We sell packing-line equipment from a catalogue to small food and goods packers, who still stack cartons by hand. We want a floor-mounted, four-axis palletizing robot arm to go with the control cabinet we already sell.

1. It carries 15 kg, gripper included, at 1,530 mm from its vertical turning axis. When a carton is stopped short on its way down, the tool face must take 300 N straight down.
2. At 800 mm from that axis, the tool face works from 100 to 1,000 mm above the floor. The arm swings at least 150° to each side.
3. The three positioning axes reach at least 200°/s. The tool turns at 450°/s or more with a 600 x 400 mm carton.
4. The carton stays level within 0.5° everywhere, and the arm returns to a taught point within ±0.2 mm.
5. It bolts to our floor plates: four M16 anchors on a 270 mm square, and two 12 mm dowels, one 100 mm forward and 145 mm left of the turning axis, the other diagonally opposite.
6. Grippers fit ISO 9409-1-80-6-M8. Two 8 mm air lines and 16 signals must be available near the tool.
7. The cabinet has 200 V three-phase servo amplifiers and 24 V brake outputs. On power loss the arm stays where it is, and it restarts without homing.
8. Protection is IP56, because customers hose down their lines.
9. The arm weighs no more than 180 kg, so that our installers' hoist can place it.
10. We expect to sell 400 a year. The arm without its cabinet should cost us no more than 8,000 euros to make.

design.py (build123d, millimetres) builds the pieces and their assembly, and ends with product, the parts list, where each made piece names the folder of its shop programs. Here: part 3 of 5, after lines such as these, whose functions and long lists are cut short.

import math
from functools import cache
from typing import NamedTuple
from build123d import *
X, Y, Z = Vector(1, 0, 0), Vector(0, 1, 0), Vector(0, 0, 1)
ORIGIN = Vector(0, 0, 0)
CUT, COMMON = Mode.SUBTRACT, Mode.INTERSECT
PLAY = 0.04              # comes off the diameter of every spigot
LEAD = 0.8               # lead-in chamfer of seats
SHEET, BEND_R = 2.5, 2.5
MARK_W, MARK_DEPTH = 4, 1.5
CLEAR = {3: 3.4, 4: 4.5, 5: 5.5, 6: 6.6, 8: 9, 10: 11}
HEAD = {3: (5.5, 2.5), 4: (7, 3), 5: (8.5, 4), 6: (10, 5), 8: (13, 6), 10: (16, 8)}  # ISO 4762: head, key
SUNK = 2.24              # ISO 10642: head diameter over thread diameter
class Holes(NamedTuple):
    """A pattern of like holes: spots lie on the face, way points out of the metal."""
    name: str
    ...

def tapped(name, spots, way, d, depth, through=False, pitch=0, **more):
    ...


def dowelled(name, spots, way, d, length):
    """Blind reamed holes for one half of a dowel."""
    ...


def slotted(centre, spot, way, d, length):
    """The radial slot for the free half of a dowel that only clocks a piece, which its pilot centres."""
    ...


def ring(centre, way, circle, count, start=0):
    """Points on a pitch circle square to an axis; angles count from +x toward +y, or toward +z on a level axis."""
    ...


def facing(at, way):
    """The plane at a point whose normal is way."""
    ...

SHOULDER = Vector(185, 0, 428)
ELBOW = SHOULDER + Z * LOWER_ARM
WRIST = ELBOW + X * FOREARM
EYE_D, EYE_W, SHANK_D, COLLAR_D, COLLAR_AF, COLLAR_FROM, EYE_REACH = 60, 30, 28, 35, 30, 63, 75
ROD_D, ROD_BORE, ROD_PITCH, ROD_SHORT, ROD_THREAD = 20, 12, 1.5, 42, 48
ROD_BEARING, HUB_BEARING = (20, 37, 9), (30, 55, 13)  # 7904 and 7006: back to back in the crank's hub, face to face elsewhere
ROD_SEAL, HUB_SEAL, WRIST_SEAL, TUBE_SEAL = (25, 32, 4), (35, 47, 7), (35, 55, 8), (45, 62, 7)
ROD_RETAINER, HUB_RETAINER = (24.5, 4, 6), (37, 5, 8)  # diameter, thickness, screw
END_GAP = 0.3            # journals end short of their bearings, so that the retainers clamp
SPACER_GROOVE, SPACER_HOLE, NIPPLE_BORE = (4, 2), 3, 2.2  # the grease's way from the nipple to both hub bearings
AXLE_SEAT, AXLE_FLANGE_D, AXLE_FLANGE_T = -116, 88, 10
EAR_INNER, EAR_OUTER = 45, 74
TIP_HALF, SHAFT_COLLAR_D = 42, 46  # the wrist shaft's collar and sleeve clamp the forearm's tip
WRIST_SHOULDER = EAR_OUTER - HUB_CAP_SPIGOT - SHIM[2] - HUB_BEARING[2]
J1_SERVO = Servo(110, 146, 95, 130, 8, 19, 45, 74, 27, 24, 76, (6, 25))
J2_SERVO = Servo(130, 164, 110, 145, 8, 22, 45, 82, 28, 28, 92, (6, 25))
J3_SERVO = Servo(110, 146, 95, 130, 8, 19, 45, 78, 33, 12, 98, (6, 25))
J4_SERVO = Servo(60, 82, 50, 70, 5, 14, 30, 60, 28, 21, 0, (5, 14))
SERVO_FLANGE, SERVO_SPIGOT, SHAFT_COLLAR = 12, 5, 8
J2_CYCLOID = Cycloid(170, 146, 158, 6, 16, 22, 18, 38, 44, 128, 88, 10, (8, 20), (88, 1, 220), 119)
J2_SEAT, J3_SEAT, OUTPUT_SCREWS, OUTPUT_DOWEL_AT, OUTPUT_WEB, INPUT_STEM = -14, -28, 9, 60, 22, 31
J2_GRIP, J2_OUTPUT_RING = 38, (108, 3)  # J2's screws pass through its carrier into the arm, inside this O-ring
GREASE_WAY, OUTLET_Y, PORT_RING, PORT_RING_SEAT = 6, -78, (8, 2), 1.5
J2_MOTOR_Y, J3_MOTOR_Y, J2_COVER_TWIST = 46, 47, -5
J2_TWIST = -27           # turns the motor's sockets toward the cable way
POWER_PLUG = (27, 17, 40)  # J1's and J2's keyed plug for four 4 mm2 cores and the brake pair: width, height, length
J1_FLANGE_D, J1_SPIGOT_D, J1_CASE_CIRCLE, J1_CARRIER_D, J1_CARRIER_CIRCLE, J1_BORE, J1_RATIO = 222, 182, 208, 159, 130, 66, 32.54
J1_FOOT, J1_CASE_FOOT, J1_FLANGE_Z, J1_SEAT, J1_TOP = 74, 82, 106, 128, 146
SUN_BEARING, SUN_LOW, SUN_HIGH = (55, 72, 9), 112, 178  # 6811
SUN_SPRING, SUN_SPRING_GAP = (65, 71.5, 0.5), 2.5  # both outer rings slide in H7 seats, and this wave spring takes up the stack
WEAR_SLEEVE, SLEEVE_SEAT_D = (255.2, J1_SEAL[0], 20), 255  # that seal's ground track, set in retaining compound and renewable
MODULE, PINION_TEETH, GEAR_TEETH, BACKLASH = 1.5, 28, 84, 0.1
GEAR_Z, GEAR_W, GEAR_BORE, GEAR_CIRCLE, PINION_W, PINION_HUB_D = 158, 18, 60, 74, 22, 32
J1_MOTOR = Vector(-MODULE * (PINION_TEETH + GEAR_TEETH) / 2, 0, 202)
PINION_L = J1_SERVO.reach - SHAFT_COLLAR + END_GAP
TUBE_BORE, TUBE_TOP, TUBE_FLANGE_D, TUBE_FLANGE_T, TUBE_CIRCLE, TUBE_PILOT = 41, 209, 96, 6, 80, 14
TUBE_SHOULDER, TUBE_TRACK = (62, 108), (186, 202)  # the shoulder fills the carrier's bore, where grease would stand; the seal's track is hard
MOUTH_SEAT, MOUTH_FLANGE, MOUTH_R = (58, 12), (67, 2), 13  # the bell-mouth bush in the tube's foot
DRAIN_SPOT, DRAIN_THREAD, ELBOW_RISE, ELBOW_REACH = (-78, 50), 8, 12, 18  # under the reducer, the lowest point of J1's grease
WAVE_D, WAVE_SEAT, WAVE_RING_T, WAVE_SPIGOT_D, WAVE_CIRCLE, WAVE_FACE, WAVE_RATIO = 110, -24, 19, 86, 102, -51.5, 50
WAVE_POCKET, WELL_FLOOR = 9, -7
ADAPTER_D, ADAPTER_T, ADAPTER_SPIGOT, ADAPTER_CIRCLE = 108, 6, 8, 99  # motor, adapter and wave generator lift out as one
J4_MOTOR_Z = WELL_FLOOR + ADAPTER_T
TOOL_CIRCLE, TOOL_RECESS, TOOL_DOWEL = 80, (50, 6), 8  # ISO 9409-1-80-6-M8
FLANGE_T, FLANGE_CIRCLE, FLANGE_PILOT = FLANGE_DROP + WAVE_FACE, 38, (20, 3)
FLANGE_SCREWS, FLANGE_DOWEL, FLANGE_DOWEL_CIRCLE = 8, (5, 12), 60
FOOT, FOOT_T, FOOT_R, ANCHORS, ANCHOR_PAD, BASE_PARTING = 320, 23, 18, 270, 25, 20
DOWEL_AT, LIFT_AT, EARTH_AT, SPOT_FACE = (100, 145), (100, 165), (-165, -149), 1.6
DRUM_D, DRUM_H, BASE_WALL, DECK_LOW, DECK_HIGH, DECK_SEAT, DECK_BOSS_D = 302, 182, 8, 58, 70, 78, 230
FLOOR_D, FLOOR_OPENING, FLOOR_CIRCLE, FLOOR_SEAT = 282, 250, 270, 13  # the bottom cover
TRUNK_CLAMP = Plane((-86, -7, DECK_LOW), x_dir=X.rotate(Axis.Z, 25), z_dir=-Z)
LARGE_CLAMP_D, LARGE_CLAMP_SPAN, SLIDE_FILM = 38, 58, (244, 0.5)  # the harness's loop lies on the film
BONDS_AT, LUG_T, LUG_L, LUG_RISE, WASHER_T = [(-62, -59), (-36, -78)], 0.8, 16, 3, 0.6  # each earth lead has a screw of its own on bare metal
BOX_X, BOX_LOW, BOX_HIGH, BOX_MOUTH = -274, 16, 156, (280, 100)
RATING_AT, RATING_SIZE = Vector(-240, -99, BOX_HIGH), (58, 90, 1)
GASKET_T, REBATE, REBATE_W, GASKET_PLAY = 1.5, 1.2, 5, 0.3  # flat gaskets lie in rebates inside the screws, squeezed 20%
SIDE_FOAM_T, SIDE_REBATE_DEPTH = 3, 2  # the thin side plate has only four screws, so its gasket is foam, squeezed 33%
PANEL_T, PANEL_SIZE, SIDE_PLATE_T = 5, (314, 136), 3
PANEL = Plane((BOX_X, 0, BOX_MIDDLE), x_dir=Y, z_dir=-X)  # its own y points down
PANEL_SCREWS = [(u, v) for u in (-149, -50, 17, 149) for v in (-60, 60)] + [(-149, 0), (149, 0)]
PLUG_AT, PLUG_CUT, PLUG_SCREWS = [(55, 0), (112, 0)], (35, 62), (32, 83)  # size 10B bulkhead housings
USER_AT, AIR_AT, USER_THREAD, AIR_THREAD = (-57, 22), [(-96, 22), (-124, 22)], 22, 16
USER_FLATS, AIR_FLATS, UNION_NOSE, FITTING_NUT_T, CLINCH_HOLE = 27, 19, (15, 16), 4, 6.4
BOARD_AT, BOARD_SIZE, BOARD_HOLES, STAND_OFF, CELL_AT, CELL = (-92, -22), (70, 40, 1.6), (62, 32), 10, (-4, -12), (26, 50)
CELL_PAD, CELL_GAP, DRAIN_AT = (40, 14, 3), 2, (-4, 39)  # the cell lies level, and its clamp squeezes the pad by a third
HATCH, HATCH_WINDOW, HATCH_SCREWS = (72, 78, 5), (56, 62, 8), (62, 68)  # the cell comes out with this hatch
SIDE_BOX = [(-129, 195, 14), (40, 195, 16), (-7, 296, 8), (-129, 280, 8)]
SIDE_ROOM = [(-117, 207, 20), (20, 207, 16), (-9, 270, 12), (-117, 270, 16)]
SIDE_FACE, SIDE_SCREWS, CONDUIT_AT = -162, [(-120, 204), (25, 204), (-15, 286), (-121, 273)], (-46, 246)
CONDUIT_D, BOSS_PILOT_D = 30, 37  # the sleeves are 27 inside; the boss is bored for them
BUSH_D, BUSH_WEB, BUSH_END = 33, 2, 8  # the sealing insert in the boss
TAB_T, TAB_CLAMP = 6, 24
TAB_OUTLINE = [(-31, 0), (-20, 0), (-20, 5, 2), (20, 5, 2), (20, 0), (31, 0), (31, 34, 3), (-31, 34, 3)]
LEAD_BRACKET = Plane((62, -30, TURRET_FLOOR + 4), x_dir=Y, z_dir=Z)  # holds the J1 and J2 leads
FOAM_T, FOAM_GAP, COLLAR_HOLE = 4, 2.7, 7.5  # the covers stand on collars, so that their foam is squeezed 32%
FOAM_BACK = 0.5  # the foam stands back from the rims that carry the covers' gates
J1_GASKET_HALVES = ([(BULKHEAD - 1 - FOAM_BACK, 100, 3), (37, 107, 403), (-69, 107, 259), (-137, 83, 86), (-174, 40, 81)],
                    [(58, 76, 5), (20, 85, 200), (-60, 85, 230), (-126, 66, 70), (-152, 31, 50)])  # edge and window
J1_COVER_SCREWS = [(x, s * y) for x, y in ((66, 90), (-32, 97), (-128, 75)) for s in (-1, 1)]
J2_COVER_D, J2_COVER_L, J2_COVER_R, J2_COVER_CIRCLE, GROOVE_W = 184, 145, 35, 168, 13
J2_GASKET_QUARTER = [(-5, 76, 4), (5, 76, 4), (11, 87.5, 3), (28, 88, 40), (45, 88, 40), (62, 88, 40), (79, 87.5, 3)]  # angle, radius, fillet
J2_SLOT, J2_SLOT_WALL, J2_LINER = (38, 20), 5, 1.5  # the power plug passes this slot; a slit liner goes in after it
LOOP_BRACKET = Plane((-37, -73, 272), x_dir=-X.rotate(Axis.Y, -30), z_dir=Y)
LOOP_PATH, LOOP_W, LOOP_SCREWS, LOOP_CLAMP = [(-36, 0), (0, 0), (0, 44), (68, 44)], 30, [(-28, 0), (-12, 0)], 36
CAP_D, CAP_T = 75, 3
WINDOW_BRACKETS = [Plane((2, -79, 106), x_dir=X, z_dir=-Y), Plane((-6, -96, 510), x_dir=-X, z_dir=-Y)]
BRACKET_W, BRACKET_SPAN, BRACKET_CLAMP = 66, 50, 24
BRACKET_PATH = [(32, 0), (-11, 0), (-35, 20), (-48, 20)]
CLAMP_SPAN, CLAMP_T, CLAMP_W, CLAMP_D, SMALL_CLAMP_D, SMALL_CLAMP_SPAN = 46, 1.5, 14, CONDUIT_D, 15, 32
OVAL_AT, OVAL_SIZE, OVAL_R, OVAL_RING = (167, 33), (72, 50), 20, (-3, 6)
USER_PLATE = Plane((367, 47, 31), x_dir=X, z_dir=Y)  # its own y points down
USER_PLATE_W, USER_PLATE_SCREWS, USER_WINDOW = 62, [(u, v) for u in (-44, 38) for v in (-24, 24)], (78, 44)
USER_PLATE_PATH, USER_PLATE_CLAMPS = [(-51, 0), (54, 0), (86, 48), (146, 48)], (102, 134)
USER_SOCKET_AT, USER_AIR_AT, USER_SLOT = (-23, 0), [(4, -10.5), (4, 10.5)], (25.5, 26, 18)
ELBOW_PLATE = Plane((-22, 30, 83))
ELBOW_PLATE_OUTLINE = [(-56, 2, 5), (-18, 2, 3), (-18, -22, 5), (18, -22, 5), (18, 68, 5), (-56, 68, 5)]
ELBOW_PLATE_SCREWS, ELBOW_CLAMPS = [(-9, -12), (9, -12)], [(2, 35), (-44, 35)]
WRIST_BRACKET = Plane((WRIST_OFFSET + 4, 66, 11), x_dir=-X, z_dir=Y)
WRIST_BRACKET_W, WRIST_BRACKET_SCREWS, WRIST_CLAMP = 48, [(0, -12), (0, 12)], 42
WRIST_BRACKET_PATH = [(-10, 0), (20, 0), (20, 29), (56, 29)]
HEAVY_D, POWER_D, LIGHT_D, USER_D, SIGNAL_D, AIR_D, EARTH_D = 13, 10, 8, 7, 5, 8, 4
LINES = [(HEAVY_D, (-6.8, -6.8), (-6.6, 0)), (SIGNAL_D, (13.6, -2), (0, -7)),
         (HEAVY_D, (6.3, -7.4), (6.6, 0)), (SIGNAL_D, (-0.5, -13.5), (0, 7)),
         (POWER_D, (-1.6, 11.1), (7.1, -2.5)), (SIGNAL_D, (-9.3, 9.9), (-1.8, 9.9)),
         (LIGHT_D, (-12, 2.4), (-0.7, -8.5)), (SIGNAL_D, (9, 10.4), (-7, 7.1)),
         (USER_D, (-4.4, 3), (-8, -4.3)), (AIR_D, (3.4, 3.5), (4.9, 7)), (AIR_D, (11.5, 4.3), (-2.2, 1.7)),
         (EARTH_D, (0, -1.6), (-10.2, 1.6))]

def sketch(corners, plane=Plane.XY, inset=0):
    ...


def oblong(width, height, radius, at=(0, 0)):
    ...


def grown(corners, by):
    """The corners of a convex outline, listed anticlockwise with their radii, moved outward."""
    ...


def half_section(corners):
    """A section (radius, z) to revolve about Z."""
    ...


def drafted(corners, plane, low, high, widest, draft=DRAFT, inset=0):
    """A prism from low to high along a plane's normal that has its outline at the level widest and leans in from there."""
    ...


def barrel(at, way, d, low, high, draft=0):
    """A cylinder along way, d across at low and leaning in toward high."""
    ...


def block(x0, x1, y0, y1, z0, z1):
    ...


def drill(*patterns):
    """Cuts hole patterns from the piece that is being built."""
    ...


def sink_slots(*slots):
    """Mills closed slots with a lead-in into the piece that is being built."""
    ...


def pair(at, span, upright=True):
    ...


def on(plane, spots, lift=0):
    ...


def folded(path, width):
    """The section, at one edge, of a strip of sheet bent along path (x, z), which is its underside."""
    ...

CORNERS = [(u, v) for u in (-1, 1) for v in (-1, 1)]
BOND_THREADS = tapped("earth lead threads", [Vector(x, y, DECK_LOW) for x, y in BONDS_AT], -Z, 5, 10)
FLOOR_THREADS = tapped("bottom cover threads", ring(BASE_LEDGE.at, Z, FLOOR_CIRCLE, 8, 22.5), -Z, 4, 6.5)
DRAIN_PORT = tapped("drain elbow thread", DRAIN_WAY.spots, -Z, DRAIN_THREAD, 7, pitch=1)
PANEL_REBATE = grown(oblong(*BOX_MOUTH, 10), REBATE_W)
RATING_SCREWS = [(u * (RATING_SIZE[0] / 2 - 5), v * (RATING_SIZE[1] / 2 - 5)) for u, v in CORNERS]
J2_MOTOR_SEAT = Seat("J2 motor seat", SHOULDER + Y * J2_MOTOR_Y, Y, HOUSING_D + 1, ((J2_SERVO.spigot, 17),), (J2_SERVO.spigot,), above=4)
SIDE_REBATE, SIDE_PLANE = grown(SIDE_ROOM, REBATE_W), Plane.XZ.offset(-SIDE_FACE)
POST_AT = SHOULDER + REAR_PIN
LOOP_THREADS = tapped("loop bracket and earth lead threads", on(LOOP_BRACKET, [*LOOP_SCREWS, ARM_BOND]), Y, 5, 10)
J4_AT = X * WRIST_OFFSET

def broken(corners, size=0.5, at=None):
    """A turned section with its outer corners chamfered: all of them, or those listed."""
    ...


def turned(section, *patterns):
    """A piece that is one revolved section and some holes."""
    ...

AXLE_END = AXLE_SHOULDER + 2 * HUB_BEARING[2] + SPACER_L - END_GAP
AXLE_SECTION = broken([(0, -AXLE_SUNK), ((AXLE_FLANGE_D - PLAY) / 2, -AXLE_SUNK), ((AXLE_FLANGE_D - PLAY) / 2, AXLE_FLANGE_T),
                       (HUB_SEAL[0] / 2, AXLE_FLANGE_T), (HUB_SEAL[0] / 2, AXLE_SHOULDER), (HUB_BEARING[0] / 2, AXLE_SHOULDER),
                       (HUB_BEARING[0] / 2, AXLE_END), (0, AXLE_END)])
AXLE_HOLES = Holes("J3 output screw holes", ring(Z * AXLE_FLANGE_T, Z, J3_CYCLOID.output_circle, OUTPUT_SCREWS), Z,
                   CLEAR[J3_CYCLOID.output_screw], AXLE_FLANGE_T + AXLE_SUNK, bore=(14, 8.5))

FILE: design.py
AXLE_END_THREAD = tapped("retainer thread", [Z * AXLE_END], Z, HUB_RETAINER[2], 18)
SHAFT_END = WRIST_SHOULDER + HUB_BEARING[2] - END_GAP
SHAFT_D, JOURNAL_FROM = WRIST_SEAL[0] - PLAY, 1 - TIP_HALF
# The far retainer draws the bearing's inner ring, the sleeve and the forearm's tip against the collar
SHAFT_SECTION = broken([(0, -SHAFT_END), (HUB_BEARING[0] / 2, -SHAFT_END), (HUB_BEARING[0] / 2, JOURNAL_FROM), (SHAFT_D / 2, JOURNAL_FROM),
                        (SHAFT_D / 2, TIP_HALF), (SHAFT_COLLAR_D / 2, TIP_HALF), (SHAFT_COLLAR_D / 2, EAR_INNER), (SHAFT_D / 2, EAR_INNER),
                        (SHAFT_D / 2, WRIST_SHOULDER), (HUB_BEARING[0] / 2, WRIST_SHOULDER), (HUB_BEARING[0] / 2, SHAFT_END), (0, SHAFT_END)])
SLEEVE_BORE = HUB_BEARING[0] + 0.05
SLEEVE_SECTION = broken([(SLEEVE_BORE / 2, TIP_HALF), (SHAFT_COLLAR_D / 2, TIP_HALF), (SHAFT_COLLAR_D / 2, EAR_INNER), (SHAFT_D / 2, EAR_INNER),
                         (SHAFT_D / 2, WRIST_SHOULDER), (SLEEVE_BORE / 2, WRIST_SHOULDER)], 0.4)
SHAFT_THREADS = [tapped("retainer thread", [way * SHAFT_END], way, HUB_RETAINER[2], 18) for way in (Z, -Z)]


def make_crank_axle():
    return turned(AXLE_SECTION, AXLE_HOLES, AXLE_END_THREAD)


def make_wrist_shaft():
    return turned(SHAFT_SECTION, *SHAFT_THREADS)


def make_wrist_sleeve():
    return turned(SLEEVE_SECTION)


# Pressed in like a core plug, 0.09 tight; it is renewed when the arm comes off.
SHOULDER_CAP_SECTION = broken([(0, -2), (CAP_D / 2 - 2, -2), (CAP_D / 2 - 2, -CAP_T - 2), (CAP_D / 2 + 0.045, -CAP_T - 2),
                               (CAP_D / 2 + 0.045, 0), (0, 0)], at=(3, 4))


def make_shoulder_cap():
    return turned(SHOULDER_CAP_SECTION)


# ---------------------------------------------------------------- tool flange; z from its face on the J4 unit
FLANGE_SECTION = broken([(0, FLANGE_PILOT[1]), ((FLANGE_PILOT[0] - PLAY) / 2, FLANGE_PILOT[1]), ((FLANGE_PILOT[0] - PLAY) / 2, 0),
                         (WAVE_D / 2, 0), (WAVE_D / 2, -FLANGE_T),
                         (TOOL_RECESS[0] / 2, -FLANGE_T), (TOOL_RECESS[0] / 2, TOOL_RECESS[1] - FLANGE_T), (0, TOOL_RECESS[1] - FLANGE_T)],
                        LEAD)
FLANGE_HOLES = Holes("output screw holes", ring(Z * (TOOL_RECESS[1] - FLANGE_T), Z, FLANGE_CIRCLE, FLANGE_SCREWS), -Z, CLEAR[6],
                     FLANGE_T - TOOL_RECESS[1], bore=(11, 6.2))
TOOL_THREADS = tapped("ISO 9409-1 threads", ring(-Z * FLANGE_T, Z, TOOL_CIRCLE, 6, 30), -Z, 8, 12)
SPARE_THREADS = tapped("spare tool threads", ring(-Z * FLANGE_T, Z, TOOL_CIRCLE, 6)[1:], -Z, 8, 12)
TOOL_DOWEL_HOLE = Holes("ISO 9409-1 dowel hole", ring(-Z * FLANGE_T, Z, TOOL_CIRCLE, 1), -Z, TOOL_DOWEL, 9, "ream", False)
FLANGE_DOWEL_AT = -X * (FLANGE_DOWEL_CIRCLE / 2)
FLANGE_SLOT = slotted(ORIGIN, FLANGE_DOWEL_AT, Z, *FLANGE_DOWEL)


def make_tool_flange():
    with BuildPart() as flange:
        revolve(half_section(FLANGE_SECTION), Axis.Z)
        drill(FLANGE_HOLES, TOOL_THREADS, SPARE_THREADS, TOOL_DOWEL_HOLE)
        sink_slots(FLANGE_SLOT)
        add(block(WAVE_D / 2 - MARK_DEPTH, WAVE_D, -MARK_W / 2, MARK_W / 2, -FLANGE_T, 0), mode=CUT)  # zero mark
    return flange.part


# ---------------------------------------------------------------- J1 gears and cable tube
def gear_face(teeth, phase=0):
    """Involute spur teeth of 20 degrees, with a tooth on +x unless turned by phase."""
    pitch = MODULE * teeth / 2
    base, tip, root = pitch * math.cos(math.radians(20)), pitch + MODULE, pitch - 1.25 * MODULE
    involute = lambda r: math.sqrt(max(r * r / (base * base) - 1, 0)) - math.acos(min(base / r, 1))
    half = lambda r: (math.pi * MODULE / 2 - BACKLASH) / (2 * pitch) + involute(pitch) - involute(r)
    edges = []
    for k in range(teeth):
        at = lambda r, turn: X.rotate(Axis.Z, phase + 360 * k / teeth + math.degrees(turn)) * r
        flank = (root, (root + tip) / 2, tip)
        edges += [Edge.make_three_point_arc(*(at(r, -half(r)) for r in flank)), Edge.make_line(at(tip, -half(tip)), at(tip, half(tip))),
                  Edge.make_three_point_arc(*(at(r, half(r)) for r in flank[::-1])),
                  Edge.make_line(at(root, half(root)), at(root, 2 * math.pi / teeth - half(root)))]
    return Face(Wire(edges))


def keyway_top(servo):
    return servo.shaft / 2 + servo.key[0] * 0.47


def keyway(servo, low, high):
    """DIN 6885 keyway in a hub, along +x."""
    return block(0, keyway_top(servo), -servo.key[0] / 2, servo.key[0] / 2, low, high)


GEAR_HOLES = Holes("screw holes", ring(Z * GEAR_W, Z, GEAR_CIRCLE, 6), Z, CLEAR[5], GEAR_W, bore=(9.5, 5.5))


def make_centre_gear():
    with BuildPart() as gear:
        extrude(gear_face(GEAR_TEETH), GEAR_W, dir=Z)
        revolve(half_section([(0, 0), (GEAR_BORE / 2 + 0.5, 0), (GEAR_BORE / 2, 0.5), (GEAR_BORE / 2, GEAR_W - 0.5),
                              (GEAR_BORE / 2 + 0.5, GEAR_W), (0, GEAR_W)]), Axis.Z, mode=CUT)
        drill(GEAR_HOLES)
    return gear.part


def make_pinion():
    r = J1_SERVO.shaft / 2
    with BuildPart() as pinion:
        extrude(gear_face(PINION_TEETH), PINION_W, dir=Z)
        add(barrel(ORIGIN, Z, PINION_HUB_D, PINION_W, PINION_L))
        revolve(half_section([(0, 0), (r, 0), (r, PINION_L - 0.5), (r + 0.5, PINION_L), (0, PINION_L)]), Axis.Z, mode=CUT)
        add(keyway(J1_SERVO, 0, PINION_L), mode=CUT)
    return pinion.part


def o_groove(r, z, cord):
    """Corners of an O-ring groove in a spigot of radius r, rising through z."""
    half, floor = round(0.68 * cord, 1), round(r - 0.8 * cord, 2)
    return [(r, z - half), (floor, z - half), (floor, z + half), (r, z + half)]


TUBE_L, TUBE_RIM, TUBE_STEP = TUBE_TOP - DECK_LOW, (J1_BORE - PLAY) / 2, TUBE_SHOULDER[1] - DECK_LOW
TUBE_SECTION = broken([(MOUTH_SEAT[0] / 2, -TUBE_FLANGE_T), (TUBE_FLANGE_D / 2, -TUBE_FLANGE_T), (TUBE_FLANGE_D / 2, 0), (TUBE_RIM, 0),
                       *o_groove(TUBE_RIM, TUBE_PILOT / 2, 2), (TUBE_RIM, TUBE_PILOT), (TUBE_SHOULDER[0] / 2, TUBE_PILOT),
                       (TUBE_SHOULDER[0] / 2, TUBE_STEP), (TUBE_SEAL[0] / 2, TUBE_STEP), (TUBE_SEAL[0] / 2, TUBE_L), (TUBE_BORE / 2, TUBE_L),
                       (TUBE_BORE / 2, MOUTH_SEAT[1] - TUBE_FLANGE_T), (MOUTH_SEAT[0] / 2, MOUTH_SEAT[1] - TUBE_FLANGE_T)], 0.6, (0, 1, 8, 10, 12))
TUBE_HOLES = Holes("flange screw holes", ring(-Z * TUBE_FLANGE_T, Z, TUBE_CIRCLE, 4, 45), -Z, CLEAR[5], TUBE_FLANGE_T, sink=5 * SUNK)


def make_cable_tube():
    return turned(TUBE_SECTION, TUBE_HOLES)


# ---------------------------------------------------------------- J4's motor adapter; z from its seat in the wrist
ADAPTER_RIM = (WAVE_SPIGOT_D - PLAY) / 2
ADAPTER_SECTION = broken([(J4_SERVO.spigot / 2, -ADAPTER_SPIGOT), (ADAPTER_RIM, -ADAPTER_SPIGOT), *o_groove(ADAPTER_RIM, -ADAPTER_SPIGOT / 2, 1.5),
                          (ADAPTER_RIM, 0), (ADAPTER_D / 2, 0), (ADAPTER_D / 2, ADAPTER_T), (J4_SERVO.spigot / 2, ADAPTER_T)], at=(0, 1, 7, 8, 9))
ADAPTER_HOLES = Holes("screw holes", ring(Z * ADAPTER_T, Z, ADAPTER_CIRCLE, 4, 30), Z, CLEAR[5], ADAPTER_T)
J4_MOTOR_THREADS = tapped("J4 motor threads", ring(Z * ADAPTER_T, Z, J4_SERVO.circle, 4, 45), Z, J4_SERVO.screw, 9.5)


def make_motor_adapter():
    return turned(ADAPTER_SECTION, ADAPTER_HOLES, J4_MOTOR_THREADS)


# ---------------------------------------------------------------- plates and brackets
BOSS_SECTION = broken([(BUSH_D / 2, -SIDE_PLATE_T), (BOSS_PILOT_D / 2 - 0.1, -SIDE_PLATE_T), (BOSS_PILOT_D / 2 - 0.1, 0), (22, 0),
                       (22, 5), (18.5, 5), (18.5, 10), (16.5, 10), (16.5, 21), (CONDUIT_D / 2, 21),
                       (CONDUIT_D / 2, BUSH_END), (BUSH_D / 2, BUSH_END)], 0.4, (0, 1, 4, 6, 8, 9))
SIDE_PLATE_HOLES = Holes("countersunk screw holes", [Vector(x, z, SIDE_PLATE_T) for x, z in SIDE_SCREWS], Z, CLEAR[4], SIDE_PLATE_T,
                         sink=4 * SUNK)


def make_conduit_boss():
    return turned(BOSS_SECTION)


def make_side_plate():
    with BuildPart() as plate:
        extrude(sketch(SIDE_BOX), SIDE_PLATE_T, dir=Z)
        with Locations(CONDUIT_AT):
            Hole(BOSS_PILOT_D / 2)
        drill(SIDE_PLATE_HOLES)
    return plate.part


def sheet_threads(name, spots, d, thick):
    return tapped(name, [Vector(u, v, thick) for u, v in spots], Z, d, thick, True)


TAB_THREADS = sheet_threads("clamp threads", pair((0, TAB_CLAMP), CLAMP_SPAN, False), 5, TAB_T)


def make_clamp_tab():
    """Carries the harness clamp behind the side plate."""
    with BuildPart() as tab:
        extrude(sketch(TAB_OUTLINE), TAB_T, dir=Z)
        drill(TAB_THREADS)
    return tab.part


def fitting_holes(socket_at, unions_at):
    """Title, diameter and spots of the holes for a user socket and its air unions."""
    return [("user socket hole", USER_THREAD + 0.3, [socket_at]), ("union holes", AIR_THREAD + 0.3, unions_at)]


def pierce(rows):
    for _, d, spots in rows:
        drill(Holes("", on(Plane.XY, spots, PANEL_T), Z, d, PANEL_T))


PLUG_SPOTS = [(x + u * PLUG_SCREWS[0] / 2, y + v * PLUG_SCREWS[1] / 2) for x, y in PLUG_AT for u, v in CORNERS]
BOARD_SPOTS = [(u * BOARD_HOLES[0] / 2, v * BOARD_HOLES[1] / 2) for u, v in CORNERS]
HATCH_SPOTS = [(u * HATCH_SCREWS[0] / 2, v * HATCH_SCREWS[1] / 2) for u, v in CORNERS]
HATCH_HOLES = Holes("screw holes", on(Plane.XY, HATCH_SPOTS, PANEL_T), Z, CLEAR[4], PANEL_T)
CELL_THREADS = sheet_threads("cell clamp threads", pair((0, 0), CLAMP_SPAN), 5, PANEL_T)
PANEL_WINDOWS = [*(oblong(*PLUG_CUT, 2, at) for at in PLUG_AT), oblong(*HATCH_WINDOW, CELL_AT)]
PANEL_TAPPINGS = [sheet_threads("plug threads", PLUG_SPOTS, 4, PANEL_T),
                  sheet_threads("hatch threads", [(CELL_AT[0] + u, CELL_AT[1] + v) for u, v in HATCH_SPOTS], 4, PANEL_T),
                  sheet_threads("stand-off threads", [(BOARD_AT[0] + u, BOARD_AT[1] + v) for u, v in BOARD_SPOTS], 3, PANEL_T)]


def make_connector_plate():
    with BuildPart() as plate:
        extrude(sketch(oblong(*PANEL_SIZE, 5)), PANEL_T, dir=Z)
        for window in PANEL_WINDOWS:
            extrude(sketch(window), PANEL_T, dir=Z, mode=CUT)
        with Locations(*PANEL_SCREWS):
            Hole(CLEAR[5] / 2)
        pierce(fitting_holes(USER_AT, [*AIR_AT, DRAIN_AT]))
        drill(*PANEL_TAPPINGS)
    return plate.part


def make_battery_hatch():
    with BuildPart() as hatch:
        extrude(sketch(oblong(*HATCH)), PANEL_T, dir=Z)
        drill(HATCH_HOLES, CELL_THREADS)
    return hatch.part


HATCH_GASKET = oblong(*HATCH), oblong(*HATCH_WINDOW)
PANEL_GASKET = grown(PANEL_REBATE, -GASKET_PLAY), oblong(*BOX_MOUTH, 10)
SIDE_GASKET = [[(x - CONDUIT_AT[0], z - CONDUIT_AT[1], r) for x, z, r in shape] for shape in (grown(SIDE_REBATE, -GASKET_PLAY), SIDE_ROOM)]
FLOOR_GASKET_D = FLOOR_OPENING + 2 * (REBATE_W - GASKET_PLAY)
J1_GASKET = [[*half, *((x, -y, r) for x, y, r in half[::-1])] for half in J1_GASKET_HALVES]
J2_GASKET_D = J2_COVER_D - 2 * FOAM_BACK
J2_GASKET_WINDOW = [(*tuple(X.rotate(Axis.Z, 90 * k + angle) * r)[:2], radius) for k in range(4) for angle, r, radius in J2_GASKET_QUARTER]
J2_GASKET_HOLES = [(spot.X, spot.Y) for spot in ring(ORIGIN, Z, J2_COVER_CIRCLE, 4)]


def gasket(edge, window, thick, holes=(), hole_d=COLLAR_HOLE):
    """A flat gasket."""
    with BuildPart() as piece:
        for shape, mode in ((edge, Mode.ADD), (window, CUT)):
            extrude(sketch(shape) if isinstance(shape, list) else Face(Wire.make_circle(shape / 2)), thick, dir=Z, mode=mode)
        pierce([("screw holes", hole_d, holes)])
    return piece.part


def make_gasket():
    return gasket(*PANEL_GASKET, GASKET_T)


def make_side_gasket():
    return gasket(*SIDE_GASKET, SIDE_FOAM_T)


def make_hatch_gasket():
    return gasket(*HATCH_GASKET, GASKET_T, HATCH_SPOTS, CLEAR[4])


def make_bottom_gasket():
    return gasket(FLOOR_GASKET_D, FLOOR_OPENING, GASKET_T)


def make_j1_gasket():
    return gasket(*J1_GASKET, FOAM_T, J1_COVER_SCREWS)


def make_j2_gasket():
    return gasket(J2_GASKET_D, J2_GASKET_WINDOW, FOAM_T, J2_GASKET_HOLES)


FLOOR_SCREWS = [(spot.X, spot.Y) for spot in FLOOR_THREADS.spots]


def make_bottom_cover():
    with BuildPart() as cover:
        with BuildSketch():
            Circle(FLOOR_D / 2)
        extrude(amount=SHEET)
        with Locations(*FLOOR_SCREWS):
            Hole(CLEAR[4] / 2)
    return cover.part


def make_rating_plate():
    with BuildPart() as plate:
        extrude(sketch(oblong(*RATING_SIZE[:2], 4)), RATING_SIZE[2], dir=Z)
        with Locations(*RATING_SCREWS):
            Hole(CLEAR[3] / 2)
    return plate.part


OVAL_EDGES = [oblong(OVAL_SIZE[0] - 2 * inset, OVAL_SIZE[1] - 2 * inset, OVAL_R - inset) for inset in OVAL_RING]


def make_oval_ring():
    with BuildPart() as guard:
        extrude(sketch(OVAL_EDGES[0]), GASKET_T, dir=Z)
        extrude(sketch(OVAL_EDGES[1]), GASKET_T, dir=Z, mode=CUT)
    return guard.part


def make_battery_board():
    with BuildPart() as board:
        extrude(sketch(oblong(*BOARD_SIZE[:2], 0)), BOARD_SIZE[2], dir=Z)
        with Locations(*BOARD_SPOTS):
            Hole(1.6)
    return board.part


def leg_plane(path, leg, along):
    """The top face of one leg of a folded strip, at a distance along that leg; its x runs along the strip."""
    a, b = (Vector(x, 0, z) for x, z in path[leg:leg + 2])
    way = (b - a).normalized()
    up = way.cross(Y) * math.copysign(1, path[1][0] - path[0][0])
    return Plane(a + way * along + up * SHEET, x_dir=way, z_dir=up)


def clinch_holes(planes, span):
    return [Holes("clinch nut holes", on(plane, pair((0, 0), span)), plane.z_dir, CLINCH_HOLE, SHEET) for plane in planes]


BRACKET_CLAMPS = [leg_plane(BRACKET_PATH, 0, BRACKET_PATH[0][0] - BRACKET_CLAMP), leg_plane(BRACKET_PATH, 1, 19)]
USER_CLAMPS = [leg_plane(USER_PLATE_PATH, 2, u - USER_PLATE_PATH[2][0]) for u in USER_PLATE_CLAMPS]
WRIST_CLAMPS = [leg_plane(WRIST_BRACKET_PATH, 2, WRIST_CLAMP - WRIST_BRACKET_PATH[2][0])]
LOOP_CLAMPS = [leg_plane(LOOP_PATH, 2, LOOP_CLAMP).rotated((0, 0, 90))]
ELBOW_CLAMP_PLANES = [Plane((u, v, SHEET)) for u, v in ELBOW_CLAMPS]
USER_SLOT_OUTLINE = oblong(*USER_SLOT[1:], 8.5, (USER_SLOT[0], 0))


def make_window_bracket():
    with BuildPart() as bracket:
        extrude(folded(BRACKET_PATH, BRACKET_W), BRACKET_W, dir=-Y)
        drill(Holes("screw holes", on(Plane.XY, pair((0, 0), BRACKET_SPAN), SHEET), Z, CLEAR[5], SHEET),
              *clinch_holes(BRACKET_CLAMPS, CLAMP_SPAN))
    return bracket.part


def make_user_plate():
    with BuildPart() as plate:
        extrude(folded(USER_PLATE_PATH, USER_PLATE_W), USER_PLATE_W, dir=-Y)
        extrude(sketch(USER_SLOT_OUTLINE), SHEET, dir=Z, mode=CUT)
        drill(Holes("screw holes", on(Plane.XY, USER_PLATE_SCREWS, SHEET), Z, CLEAR[4], SHEET),
              *clinch_holes(USER_CLAMPS, SMALL_CLAMP_SPAN))
        pierce(fitting_holes(USER_SOCKET_AT, USER_AIR_AT))
    return plate.part

def make_wrist_bracket():
    with BuildPart() as bracket:
        extrude(folded(WRIST_BRACKET_PATH, WRIST_BRACKET_W), WRIST_BRACKET_W, dir=-Y)
        drill(Holes("screw holes", on(Plane.XY, WRIST_BRACKET_SCREWS, SHEET), Z, CLEAR[5], SHEET),
              *clinch_holes(WRIST_CLAMPS, SMALL_CLAMP_SPAN))
    return bracket.part


def make_loop_bracket():
    with BuildPart() as bracket:
        extrude(folded(LOOP_PATH, LOOP_W), LOOP_W, dir=-Y)
        drill(Holes("screw holes", on(Plane.XY, LOOP_SCREWS, SHEET), Z, CLEAR[5], SHEET), *clinch_holes(LOOP_CLAMPS, CLAMP_SPAN))
    return bracket.part


def make_elbow_plate():
    with BuildPart() as plate:
        extrude(sketch(ELBOW_PLATE_OUTLINE), SHEET, dir=Z)
        with Locations(*ELBOW_PLATE_SCREWS):
            Hole(CLEAR[5] / 2)
        drill(*clinch_holes(ELBOW_CLAMP_PLANES, CLAMP_SPAN))
    return plate.part


# ---------------------------------------------------------------- bought servos: z = 0 is the flange's face, the shaft points to -z
def hexagon(flats, z):
    return sketch([tuple(p)[:2] for p in ring(ORIGIN, Z, flats / math.cos(math.pi / 6), 6)], Plane.XY.offset(z))


def servo_length(servo, low, high, ribbed=False):
    """A length of a servo's square body, its corners hollowed for the flange screws."""
    with BuildPart() as body:
        extrude(sketch(oblong(servo.frame, servo.frame, 3), Plane.XY.offset(low)), high - low, dir=Z)
        if servo.cap:
            add(barrel(ORIGIN, Z, servo.corner - 12, low, high), mode=COMMON)
        add([barrel(spot, Z, 3 * servo.screw - 1, low, high) for spot in ring(ORIGIN, Z, servo.circle + 4, 4, 45)], mode=CUT)
        if ribbed:
            slots = [block(servo.frame / 2 - 2.5, servo.frame, v - 1.5, v + 1.5, low + 6, high - 3) for v in (-27, -20, 20, 27)]
            add([slot.rotate(Axis.Z, 90 * k) for slot in slots for k in range(4)], mode=CUT)
    return body.part


def socket_spots(servo):
    """The power and the encoder socket: middle of each on the body's -y side, and their sizes (across, out, along)."""
    if servo is J3_SERVO:
        return [((0, 46), (44, 14, 54)), ((0, servo.stator + servo.brake / 2), (26, 14, 24))]
    wide, out, long = POWER_PLUG
    power = {J1_SERVO: (long, out, wide), J2_SERVO: POWER_PLUG, J4_SERVO: (22, 12, 18)}[servo]
    return [((0, servo.stator - 4 - power[2] / 2), power), ((26 * (servo is J2_SERVO), servo.stator + servo.brake / 2), (14, 10, 16))]


def socket(servo, k):
    (u, z), (wide, out, long) = socket_spots(servo)[k]
    return drafted(oblong(wide, long, 3, (u, z)), Plane.XZ, servo.frame / 2 - 2, servo.frame / 2 + out, 0, 0)


def make_stator(servo):
    r, spigot = servo.shaft / 2 + 3, SERVO_SPIGOT if servo.cap else 3
    with BuildPart() as stator:
        add(servo_length(servo, 0, servo.stator, servo is J3_SERVO))
        add(block(-servo.frame / 2, servo.frame / 2, -servo.frame / 2, servo.frame / 2, 0,
                  SERVO_FLANGE) & barrel(ORIGIN, Z, servo.corner, 0, SERVO_FLANGE))
        drill(Holes("flange holes", ring(Z * SERVO_FLANGE, Z, servo.circle, 4, 45), Z, CLEAR[servo.screw], SERVO_FLANGE))
        rim = (servo.spigot - PLAY) / 2
        revolve(half_section([(0, -spigot), (rim - 0.5, -spigot), (rim, 0.5 - spigot), *(o_groove(rim, -2.2, 1.5) if servo.cap else []),
                              (rim, 0), (0, 0)]), Axis.Z)
        add(socket(servo, 0))
        air, back = servo.frame * 0.27 + 0.5, servo.stator - 8
        revolve(half_section([(0, -6), (r + 0.05, -6), (r + 0.05, 13.9), (air, 13.9), (air, back + 0.1), (r + 0.05, back + 0.1),
                              (r + 0.05, servo.stator), (0, servo.stator)]), Axis.Z, mode=CUT)
    return stator.part


def shaft_thread(servo):
    return tapped("shaft thread", [-Z * servo.reach], -Z, 6 if servo.cap else 5, 17)


def key_shape(servo):
    """DIN 6885 A key, as it lies in a servo's shaft."""
    width, length = servo.key
    middle = -(SHAFT_COLLAR + servo.reach) / 2
    return drafted(oblong(width, length, width / 2, (0, middle)), Plane.YZ, servo.shaft / 2 - width * 0.58,
                   servo.shaft / 2 + width * 0.42, 0, 0)


def make_rotor(servo):
    """Shaft, magnet drum, brake disc and code disc."""
    r, drum, back = servo.shaft / 2 + 3, servo.frame * 0.27, servo.stator - 8
    disc, end = servo.stator + 2, servo.stator + servo.brake + 5
    with BuildPart() as rotor:
        revolve(half_section([(0, -servo.reach), (servo.shaft / 2 - 0.5, -servo.reach), (servo.shaft / 2, 0.5 - servo.reach),
                              (servo.shaft / 2, -SHAFT_COLLAR), (r, -SHAFT_COLLAR), (r, 14),
                              (drum, 14), (drum, back), (r, back), (r, disc), (drum, disc), (drum, disc + 4), (5, disc + 4), (5, end - 2),
                              (drum * 0.7, end - 2), (drum * 0.7, end), (0, end)]), Axis.Z)
        add(key_shape(servo), mode=CUT)
        drill(shaft_thread(servo))
    return rotor.part


def make_brake(servo):
    low, high, drum = servo.stator, servo.stator + servo.brake, servo.frame * 0.27
    with BuildPart() as brake:
        add([servo_length(servo, low, high), socket(servo, 1)])
        revolve(half_section([(0, low), (drum + 2, low), (drum + 2, low + 6.3), (6, low + 6.3), (6, high), (0, high)]), Axis.Z, mode=CUT)
    return brake.part


def make_encoder(servo):
    low = servo.stator + servo.brake
    high = low + servo.encoder
    with BuildPart() as encoder:
        if servo.cap:
            revolve(half_section([(0, low), (servo.cap / 2, low), (servo.cap / 2 - 1, high, 4), (0, high)]), Axis.Z)
            add([barrel(spot, Z, 9, low, high - 3) for spot in ring(ORIGIN, Z, servo.cap, 4, 45)])
        else:
            add(servo_length(servo, low, high))
        add(barrel(ORIGIN, Z, servo.frame * 0.5, low, high - 4), mode=CUT)
    return encoder.part


# ---------------------------------------------------------------- bought reducers
def main_bearings(r, levels, ball):
    """Rows of balls, one at each level, as between a reducer's case and its carrier."""
    return [Solid.make_torus(r, ball / 2, Plane.XY.offset(z)) for z in levels]


def cycloid_rows(unit):
    return unit.spigot / 2 - 11, (7 - unit.back, unit.front - 7)


def output_threads(unit):
    return tapped("output threads", ring(Z * unit.length, Z, unit.output_circle, OUTPUT_SCREWS), Z, unit.output_screw,
                  2 * unit.output_screw + 1)


def output_holes(unit):
    """The counterbored holes of a carrier that is bolted through from the motor's side."""
    back = unit.back + 4
    return Holes("output screw holes", ring(-Z * back, Z, unit.output_circle, OUTPUT_SCREWS), -Z, CLEAR[unit.output_screw], back + unit.length,
                 bore=(HEAD[unit.output_screw][0] + 1.5, back + unit.length - J2_GRIP))


def output_dowel(unit):
    return dowelled("dowel hole", ring(Z * unit.length, Z, unit.output_circle, 1, OUTPUT_DOWEL_AT), Z, *unit.dowel)


def make_cycloid_case(unit):
    r, rim = cycloid_rows(unit)[0], (unit.spigot - PLAY) / 2
    with BuildPart() as case:
        revolve(half_section([(r + 0.1, -unit.back), (rim - LEAD, -unit.back), (rim, LEAD - unit.back), *o_groove(rim, -6, 2), (rim, 0),
                              (unit.flange / 2, 0), (unit.flange / 2, unit.thick),
                              (rim, unit.thick), (rim, unit.front), (r + 0.1, unit.front)]), Axis.Z)
        add(main_bearings(*cycloid_rows(unit), 8.1), mode=CUT)
        drill(Holes("case holes", ring(Z * unit.thick, Z, unit.circle, unit.screws), Z, CLEAR[unit.screw], unit.thick))
    return case.part


def make_cycloid_carrier(unit):
    r, rim, back = cycloid_rows(unit)[0], (unit.output - PLAY) / 2, -unit.back - 4
    recess = back + (16 if unit is J2_CYCLOID else 4)
    with BuildPart() as carrier:
        revolve(half_section([(20, back), (r, back), (r, unit.front), (rim, unit.front + 1), (rim, unit.length - LEAD),
                              (rim - LEAD, unit.length), (0, unit.length),
                              (0, 26), (10.5, 26), (10.5, recess), (20, recess)]), Axis.Z)
        add(main_bearings(*cycloid_rows(unit), 8))
        drill((output_holes if unit is J2_CYCLOID else output_threads)(unit), output_dowel(unit),
              Holes("grease way", ring(Z * unit.length, Z, *unit.outlet), Z, GREASE_WAY, unit.length - back))
    return carrier.part


def make_input_gear(servo):
    """A reducer's input gear on its servo's shaft, in the servo's frame."""
    r, floor, end = servo.shaft / 2, -servo.reach - 1, -servo.reach - INPUT_STEM
    with BuildPart() as gear:
        revolve(half_section([(r, -SHAFT_COLLAR), (r + 7, -SHAFT_COLLAR), (r + 7, floor - 4), (10, floor - 6), (10, end),
                              (CLEAR[6] / 2, end), (CLEAR[6] / 2, floor), (r, floor)]), Axis.Z)
        add(keyway(servo, floor, 0), mode=CUT)
    return gear.part


J1_ROWS = (J1_CARRIER_D / 2, (J1_CASE_FOOT + 9, J1_TOP - 9))
J1_CARRIER_THREADS = tapped("carrier threads", ring(Z * J1_FOOT, Z, J1_CARRIER_CIRCLE, 9), -Z, 10, 22)
SUN_THREADS = tapped("centre gear threads", ring(Z * GEAR_Z, Z, GEAR_CIRCLE, 6), Z, 5, 10, True)


def make_j1_case():
    r, rim = J1_CARRIER_D / 2 + 0.1, (J1_SPIGOT_D - PLAY) / 2
    with BuildPart() as case:
        revolve(half_section([(r, J1_CASE_FOOT), (rim - 1, J1_CASE_FOOT), (rim, J1_CASE_FOOT + 2), (rim, J1_FLANGE_Z), (J1_FLANGE_D / 2, J1_FLANGE_Z),
                              (J1_FLANGE_D / 2, J1_SEAT), (rim, J1_SEAT),
                              *o_groove(rim, J1_SEAT + 7, 2), (rim, J1_TOP - LEAD), (rim - LEAD, J1_TOP), (r, J1_TOP)]), Axis.Z)
        add(main_bearings(*J1_ROWS, 10.1), mode=CUT)
        drill(Holes("case holes", ring(Z * J1_SEAT, Z, J1_CASE_CIRCLE, 8, 22.5), Z, CLEAR[8], J1_SEAT - J1_FLANGE_Z))
    return case.part


def make_j1_carrier():
    rim, seat = (J1_CARRIER_D - PLAY) / 2, SUN_BEARING[1] / 2
    with BuildPart() as carrier:
        revolve(half_section([(J1_BORE / 2, J1_FOOT), (rim - LEAD, J1_FOOT), (rim, J1_FOOT + LEAD), (rim, J1_TOP), (seat + LEAD, J1_TOP),
                              (seat, J1_TOP - LEAD), (seat, SUN_LOW), (J1_BORE / 2, SUN_LOW)]), Axis.Z)
        add(main_bearings(*J1_ROWS, 10))
        drill(J1_CARRIER_THREADS)
    return carrier.part


def make_j1_sun():
    """The reducer's hollow input gear, which carries the centre gear."""
    r, journal, wide, pilot = TUBE_SEAL[0] / 2 + 1.5, SUN_BEARING[0] / 2, SUN_BEARING[2], (GEAR_BORE - PLAY) / 2
    with BuildPart() as sun:
        revolve(half_section([(r, SUN_LOW), (journal, SUN_LOW), (journal, SUN_LOW + wide), (30, SUN_LOW + wide), (30, 125), (35, 125),
                              (35, 142), (30, 142), (30, GEAR_Z - 10),
                              (43, GEAR_Z - 10), (43, GEAR_Z), (pilot, GEAR_Z), (pilot, SUN_HIGH), (journal, SUN_HIGH),
                              (journal, SUN_HIGH + wide), (r, SUN_HIGH + wide)]), Axis.Z)
        drill(SUN_THREADS)
    return sun.part


WAVE_ROW = (39, (WAVE_SEAT - WAVE_RING_T + 7,))
WAVE_OUTPUT_THREADS = tapped("output threads", ring(Z * WAVE_FACE, Z, FLANGE_CIRCLE, FLANGE_SCREWS), -Z, 6, 14, True)


def make_wave_case():
    """Circular spline and outer ring of the crossed-roller bearing."""
    low, top, rim = WAVE_SEAT - WAVE_RING_T, WAVE_SEAT + WAVE_POCKET - 1, (WAVE_SPIGOT_D - PLAY) / 2
    with BuildPart() as case:
        revolve(half_section([(39.1, low), (WAVE_D / 2 - 0.5, low), (WAVE_D / 2, low + 0.5), (WAVE_D / 2, WAVE_SEAT), (rim, WAVE_SEAT),
                              *o_groove(rim, WAVE_SEAT + 4, 1.5),
                              (rim, top - 0.5), (rim - 0.5, top), (32.2, top), (32.2, -28), (39.1, -28)]), Axis.Z)
        add(main_bearings(*WAVE_ROW, 7.1), mode=CUT)
        drill(Holes("case holes", ring(Z * WAVE_SEAT, Z, WAVE_CIRCLE, 12, 15), Z, CLEAR[4], WAVE_RING_T))
    return case.part


def make_wave_output():
    """Flexspline and inner ring."""
    low, r = WAVE_SEAT - WAVE_RING_T, FLANGE_PILOT[0] / 2
    with BuildPart() as output:
        revolve(half_section([(r, WAVE_FACE + 0.5), (r + 0.5, WAVE_FACE), (44, WAVE_FACE), (44, low - 0.5), (39, low - 0.5), (39, -29),
                              (32, -29), (32, -17), (30.8, -17), (30.8, WAVE_FACE + 14), (r, WAVE_FACE + 14)]), Axis.Z)
        add(main_bearings(*WAVE_ROW, 7))
        drill(WAVE_OUTPUT_THREADS, dowelled("dowel hole", [Z * WAVE_FACE + FLANGE_DOWEL_AT], -Z, *FLANGE_DOWEL))
    return output.part


def make_wave_generator():
    """In the servo's frame."""
    r, floor = J4_SERVO.shaft / 2, -J4_SERVO.reach - 0.5
    with BuildPart() as generator:
        revolve(half_section([(r, -SHAFT_COLLAR), (13, -SHAFT_COLLAR), (13, -17), (30.6, -17), (30.6, -27), (13, -27), (13, floor - 3.5),
                              (CLEAR[5] / 2, floor - 3.5), (CLEAR[5] / 2, floor), (r, floor)]), Axis.Z)
        add(keyway(J4_SERVO, floor, 0), mode=CUT)
    return generator.part


# ---------------------------------------------------------------- standard parts
@cache
def make_screw(standard, d, length):
    """Socket screws: ISO 4762 cap, ISO 7380 button, ISO 10642 countersunk and ISO 4026 set."""
    (head, key), r = HEAD[d], d / 2
    tip = [(0, -length), (r * 0.78, -length), (r, r * 0.22 - length)]
    rest, top, key = {"ISO4762": ([(r, 0), (head / 2, 0), (head / 2, d * 0.9), (head * 0.45, d), (0, d)], d, key),
                      "ISO7380": ([(r, 0), (d * 0.95, 0), (d * 0.95, d * 0.1), (d * 0.7, d * 0.42), (d * 0.4, d * 0.55), (0, d * 0.55)],
                                  d * 0.55, key * 0.8),
                      "ISO10642": ([(r, r - r * SUNK), (r * SUNK, 0), (0, 0)], 0, key * 0.8),
                      "ISO4026": ([(r, 0), (0, 0)], 0, d / 2)}[standard]
    with BuildPart() as screw:
        revolve(half_section(tip + rest), Axis.Z)
        extrude(hexagon(key, top), d * 0.45, dir=-Z, mode=CUT)
    return screw.part


def make_bearing_ring(size, outer):
    """One ring of a ball bearing on z = 0; the inner one carries the balls."""
    d, big, width = size
    middle, ball = (d + big) / 4, (big - d) * 0.26
    edges = (middle + ball * 0.33, big / 2) if outer else (d / 2, middle - ball * 0.33)
    with BuildPart() as race:
        revolve(half_section(broken([(edges[0], 0), (edges[1], 0), (edges[1], width), (edges[0], width)], 0.3,
                                    (1, 2) if outer else (0, 3))), Axis.Z)
        add(main_bearings(middle, (width / 2,), ball + 0.06 * outer), mode=CUT if outer else Mode.ADD)
    return race.part


def make_lip_seal(size):
    d, big, width = size
    r, wall = d / 2, min(1.2, (big - d) / 7)
    return turned([(r + wall, 0), (big / 2, 0), (big / 2, width), (big / 2 - wall, width), (big / 2 - wall, wall), (r + 1.8 * wall, wall),
                   (r + 1.6 * wall, width * 0.85), (r, width * 0.8), (r, width * 0.6)])


def make_wear_sleeve():
    """Its lower end is tapered, to lead the seal's lip on."""
    inner, outer, wide = WEAR_SLEEVE
    return turned([(inner / 2, 0), (outer / 2 - 1.5, 0), (outer / 2, 4), (outer / 2, wide), (inner / 2, wide)])


def make_o_ring(inside, cord):
    with BuildPart() as o_ring:
        Torus((inside + cord) / 2, cord / 2)
    return o_ring.part


def make_lock_nut():
    with BuildPart() as nut:
        extrude(hexagon(COLLAR_AF, 0), 10, dir=Z)
        revolve(half_section([(ROD_D / 2, 0), (15, 0), (17.4, 1.4), (17.4, 8.6), (15, 10), (ROD_D / 2, 10)]), Axis.Z, mode=COMMON)
    return nut.part


def make_fitting_nut(thread, flats):
    with BuildPart() as nut:
        extrude(hexagon(flats, 0), FITTING_NUT_T, dir=Z)
        Hole(thread / 2)
    return nut.part


def make_clinch_nut():
    return turned([(2.5, -0.9), (CLINCH_HOLE / 2, -0.9), (CLINCH_HOLE / 2, 0), (4.35, 0), (4.35, 2), (2.5, 2)])


def make_dowel(d, length):
    return turned(broken([(0, 0), (d / 2, 0), (d / 2, length), (0, length)], d / 10))


def make_shim(inner, outer, thick):
    return turned([(inner / 2, 0), (outer / 2, 0), (outer / 2, thick), (inner / 2, thick)])


def make_wave_spring():
    """Three waves, drawn 0.3 higher than their gap."""
    inner, outer, thick = SUN_SPRING
    rise = (SUN_SPRING_GAP + 0.3 - thick) / 2
    rims = [Edge.make_spline([spot + Z * rise * (1 - math.cos(k * math.pi / 4)) for k, spot in enumerate(ring(ORIGIN, Z, d, 24))], periodic=True,
                             parameters=list(range(25))) for d in (inner, outer)]
    with BuildPart() as spring:
        add(Solid.extrude(Face.make_surface_from_curves(*rims), Z * thick))
    return spring.part


def make_earth_lug():
    """A ring terminal whose barrel points along +x."""
    with BuildPart() as lug:
        extrude(sketch(oblong(LUG_L, 4, 0, (LUG_L / 2, 0))), LUG_T, dir=Z)
        add([barrel(ORIGIN, Z, 10, 0, LUG_T), barrel(Z * LUG_RISE, X, 5.6, LUG_L - 7, LUG_L)])
        add([barrel(ORIGIN, Z, 5.3, 0, LUG_T), barrel(Z * LUG_RISE, X, EARTH_D, LUG_L - 7, LUG_L)], mode=CUT)
    return lug.part


def make_drain_elbow():
    """Its thread lies below z = 0, and its tube leaves along +x."""
    r = DRAIN_THREAD / 2
    with BuildPart() as elbow:
        revolve(half_section([(0, -5.5), (r - 0.5, -5.5), (r, -5), (r, 0), (5, 0), (5, 12), (0, 12)]), Axis.Z)
        extrude(hexagon(11, 0), 4, dir=Z)
        add(barrel(Z * ELBOW_RISE, X, 13, -5, ELBOW_REACH))
        add([barrel(ORIGIN, Z, 5, -5.5, ELBOW_RISE), barrel(Z * ELBOW_RISE, X, AIR_D, -3, ELBOW_REACH)], mode=CUT)
    return elbow.part


def make_tube_bush():
    """Caps the cable tube's rim, so that the harness turns on a smooth bell mouth."""
    r, rim = TUBE_BORE / 2, (TUBE_SEAL[0] - 0.09) / 2
    return turned([(r, 0), (rim, 0), (rim, -5.5), (rim + 0.5, -6), (r + 7, -6), (r + 7, 6), (r, 6, 6)])


def make_mouth_bush():
    """The bell mouth in the cable tube's foot."""
    r, seat, (flange, thick) = TUBE_BORE / 2, MOUTH_SEAT[0] / 2, MOUTH_FLANGE
    return turned([(r, -thick, MOUTH_R - 0.5), (flange / 2, -thick), (flange / 2, 0), (seat, 0), (seat, MOUTH_SEAT[1] - 0.5),
                   (seat - 0.5, MOUTH_SEAT[1]), (r, MOUTH_SEAT[1])])


def make_slide_film():
    return turned(oblong(SLIDE_FILM[0] / 2, SLIDE_FILM[1], 0, (SLIDE_FILM[0] / 4, SLIDE_FILM[1] / 2)))


def make_slot_liner():
    """Lines the J2 cable slot."""
    with BuildPart() as liner:
        extrude(sketch(oblong(*J2_SLOT, J2_SLOT[1] / 2)), J2_SLOT_WALL, dir=-Z)
        extrude(sketch(oblong(*(size - 2 * J2_LINER for size in J2_SLOT), J2_SLOT[1] / 2 - J2_LINER)), J2_SLOT_WALL, dir=-Z, mode=CUT)
    return liner.part


def make_cell_pad():
    with BuildPart() as pad:
        extrude(sketch(oblong(*CELL_PAD[:2], 0)), CELL_PAD[2], dir=Z)
    return pad.part


def make_grommet():
    """Lines the user plate's slot."""
    with BuildPart() as grommet:
        extrude(sketch(USER_SLOT_OUTLINE), SHEET, dir=Z)
        for level in (-1.2, SHEET):
            extrude(sketch(USER_SLOT_OUTLINE, Plane.XY.offset(level), -1.2), 1.2, dir=Z)
        extrude(sketch(USER_SLOT_OUTLINE, Plane.XY.offset(-2), 1.2), SHEET + 4, dir=Z, mode=CUT)
    return grommet.part


def make_lifting_eye():
    with BuildPart() as eye:
        revolve(half_section([(0, -20.5), (5, -20.5), (6, -19.5), (6, 0), (15, 0), (15, 5), (11, 10), (0, 10)]), Axis.Z)
        with Locations(Plane.XZ.shift_origin((0, 0, 27))):
            Torus(21, 6)
    return eye.part


def make_saddle(d, span, rise=0):
    """A saddle clamp for a conduit along x; with rise, a flat strap for air lines."""
    half, high = d / 2, rise or d
    inside = [(-span / 2 - 6, 0), (-half, 0, 2), (-half, high, min(half, high - 3)), (half, high, min(half, high - 3)), (half, 0, 2),
              (span / 2 + 6, 0)]
    outside = [(u + math.copysign(CLAMP_T, u) * bool(r), v + CLAMP_T, *([r[0] + CLAMP_T * (1 if v else -1)] if r else []))
               for u, v, *r in inside]
    with BuildPart() as saddle:
        extrude(sketch(inside + outside[::-1], Plane.YZ.offset(-CLAMP_W / 2)), CLAMP_W, dir=X)
        drill(Holes("screw holes", on(Plane.XY, pair((0, 0), span), CLAMP_T), Z, CLEAR[5], CLAMP_T))
    return saddle.part


def make_liner(d, inside):
    """A slit rubber sleeve that fills a saddle clamp round bare lines."""
    with BuildPart() as liner:
        add(barrel(Z * d / 2, X, d, -CLAMP_W / 2, CLAMP_W / 2))
        add(barrel(Z * d / 2, X, inside, -CLAMP_W, CLAMP_W), mode=CUT)
    return liner.part


def make_plug(sockets=False):
    """A size 10B bulkhead housing with two locking levers, and an insert with pins or with sockets."""
    with BuildPart() as plug:
        extrude(sketch(oblong(43, 93, 4)), 4, dir=Z)
        extrude(sketch(oblong(43, 73, 4)), 28, dir=Z)
        extrude(sketch(oblong(35, 64, 2), Plane.XY.offset(28)), 12, dir=-Z, mode=CUT)
        if sockets:
            extrude(sketch(oblong(29, 52, 3), Plane.XY.offset(16)), 16, dir=Z)
        extrude(sketch(oblong(PLUG_CUT[0] - 2, PLUG_CUT[1] - 4, 2)), 14, dir=-Z)
        for s in (-1, 1):
            lever = [(s * 14, 11, 3), (s * 26, 11, 3), (s * 58, 34), (s * 58, 45, 3), (s * 48, 45, 3), (s * 14, 22, 3)]
            for x in (-23, 21.5):
                extrude(sketch(lever, Plane.YZ.offset(x)), 1.5, dir=X)
            add(barrel((0, s * 53, 40), X, 7, -22, 22))
        drill(Holes("flange holes", [Vector(u * PLUG_SCREWS[0] / 2, v * PLUG_SCREWS[1] / 2, 4) for u, v in CORNERS], Z, CLEAR[4], 4))
    return plug.part


def make_fitting(thread, flats, d, high, way):
    """A screw-in bulkhead fitting: thread below z = 0, then a hexagon and a round nose with its way in."""
    with BuildPart() as fitting:
        revolve(half_section([(0, -12), (thread / 2 - 0.6, -12), (thread / 2, -11.4), (thread / 2, 0), (d / 2, 0), (d / 2, high - 1),
                              (d / 2 - 1, high), (0, high)]), Axis.Z)
        extrude(hexagon(flats, 0), 5, dir=Z)
        add(barrel(ORIGIN, Z, way, 6 if way > 10 else -13, high), mode=CUT)
    return fitting.part


def make_drain_union():
    """Its nose is tapped for a grease plug."""
    with BuildPart() as union:
        add(make_fitting(AIR_THREAD, AIR_FLATS, *UNION_NOSE, AIR_D))
        add(barrel(ORIGIN, Z, 10, UNION_NOSE[1] - 9, UNION_NOSE[1]), mode=CUT)
    return union.part


def make_cable_bush():
    """A slit insert that seals round each line in the conduit boss, with a socket that grips the sleeve."""
    r, seat, back = CONDUIT_D / 2, BUSH_D / 2, -SIDE_PLATE_T
    holes = [Holes("line hole", [Vector(*at, BUSH_WEB)], Z, d, BUSH_WEB - back + 2) for d, _, at in LINES[4:]]
    return turned([(0, back - 2), (seat + 1, back - 2), (seat + 1, back), (seat, back), (seat, BUSH_END - 0.5), (seat - 0.5, BUSH_END),
                   (r, BUSH_END), (r, BUSH_WEB), (0, BUSH_WEB)], *holes)


def make_stand_off():
    with BuildPart() as post:
        extrude(hexagon(5.5, 0), STAND_OFF, dir=Z)
        add(barrel(ORIGIN, Z, 3, -PANEL_T, 0))
        add(barrel(ORIGIN, Z, 3, STAND_OFF - 7, STAND_OFF), mode=CUT)
    return post.part


def make_battery():
    return turned([(0, -CELL[1] / 2), (CELL[0] / 2, -CELL[1] / 2, 1), (CELL[0] / 2, CELL[1] / 2, 1), (0, CELL[1] / 2)])


def make_grease_nipple():
    with BuildPart() as nipple:
        revolve(half_section([(0, -6), (3, -6), (3, 0), (2.2, 3), (2.2, 5), (3.2, 7, 1.5), (2, 9.5), (0, 9.5)]), Axis.Z)
        extrude(hexagon(7, 0), 3, dir=Z)
        Hole(NIPPLE_BORE / 2)
    return nipple.part


# ---------------------------------------------------------------- where the pieces sit
HOME, AT_SHOULDER, AT_ELBOW, AT_WRIST, AT_POST = (Pos(at) for at in (ORIGIN, SHOULDER, ELBOW, WRIST, POST_AT))
FLIP = Rot(180, 0, 0)


def up(z):
    return Pos(0, 0, z)


def frame(at, way, x=None):
    return Location(Plane(at, x_dir=x, z_dir=way) if x else facing(at, way))


AT_J1_MOTOR = frame(J1_MOTOR, Z, -X)
AT_J2_MOTOR, AT_J2_COVER = (frame(J2_MOTOR_SEAT.at, Y, -X.rotate(Axis.Y, -twist)) for twist in (J2_TWIST, J2_COVER_TWIST))
AT_J3_MOTOR = frame(ELBOW + Y * J3_MOTOR_Y, Y, -X)
AT_J4 = AT_WRIST * Pos(J4_AT)
AT_J4_MOTOR, AT_ADAPTER = AT_J4 * frame(Z * J4_MOTOR_Z, Z, -X), AT_J4 * up(WELL_FLOOR)
AT_J2_UNIT, AT_J3_UNIT = frame(SHOULDER + Y * J2_SEAT, -Y), frame(ELBOW + Y * J3_SEAT, -Y)
AT_SUN = Rot(0, 0, 180 / GEAR_TEETH)
AT_PINION = AT_J1_MOTOR * up(-SHAFT_COLLAR - PINION_L)
AT_FLANGE = AT_J4 * up(WAVE_FACE)
AT_AXLE = frame(ELBOW + Y * AXLE_SEAT, -Y)
AT_SIDE_PLATE = frame(Y * SIDE_FACE, -Y)
AT_TAB = Pos(CONDUIT_AT[0], SIDE_FACE, CONDUIT_AT[1] - CLAMP_D / 2 - TAB_T)
AT_TRUNK_CLAMP = Location(TRUNK_CLAMP)
AT_PANEL = Location(PANEL)
AT_BOARD = AT_PANEL * Pos(*BOARD_AT, -STAND_OFF) * FLIP
AT_HATCH = AT_PANEL * Pos(*CELL_AT, PANEL_T + REBATE)
AT_CELL_CLAMP = AT_HATCH * FLIP
AT_DRAIN_ELBOW, AT_DRAIN_UNION = frame(DRAIN_PORT.spots[0], -Z, -X), AT_PANEL * Pos(*DRAIN_AT)
AT_LOOP_BRACKETS = [AT_SHOULDER * Location(LOOP_BRACKET), Location(LEAD_BRACKET)]
AT_BONDS = [*(frame(spot, -Z, -X) for spot in BOND_THREADS.spots), AT_SHOULDER * frame(LOOP_THREADS.spots[-1], Y, -Z)]
AT_EARTH = Pos(*EARTH_AT, ANCHOR_PAD - SPOT_FACE)
AT_USER_PLATE, AT_ELBOW_PLATE, AT_WRIST_BRACKET = AT_ELBOW * Location(USER_PLATE), AT_ELBOW * Location(ELBOW_PLATE), AT_WRIST * Location(WRIST_BRACKET)
AT_BRACKETS = [AT_SHOULDER * Location(plane) * Rot(0, 0, 90) for plane in WINDOW_BRACKETS]
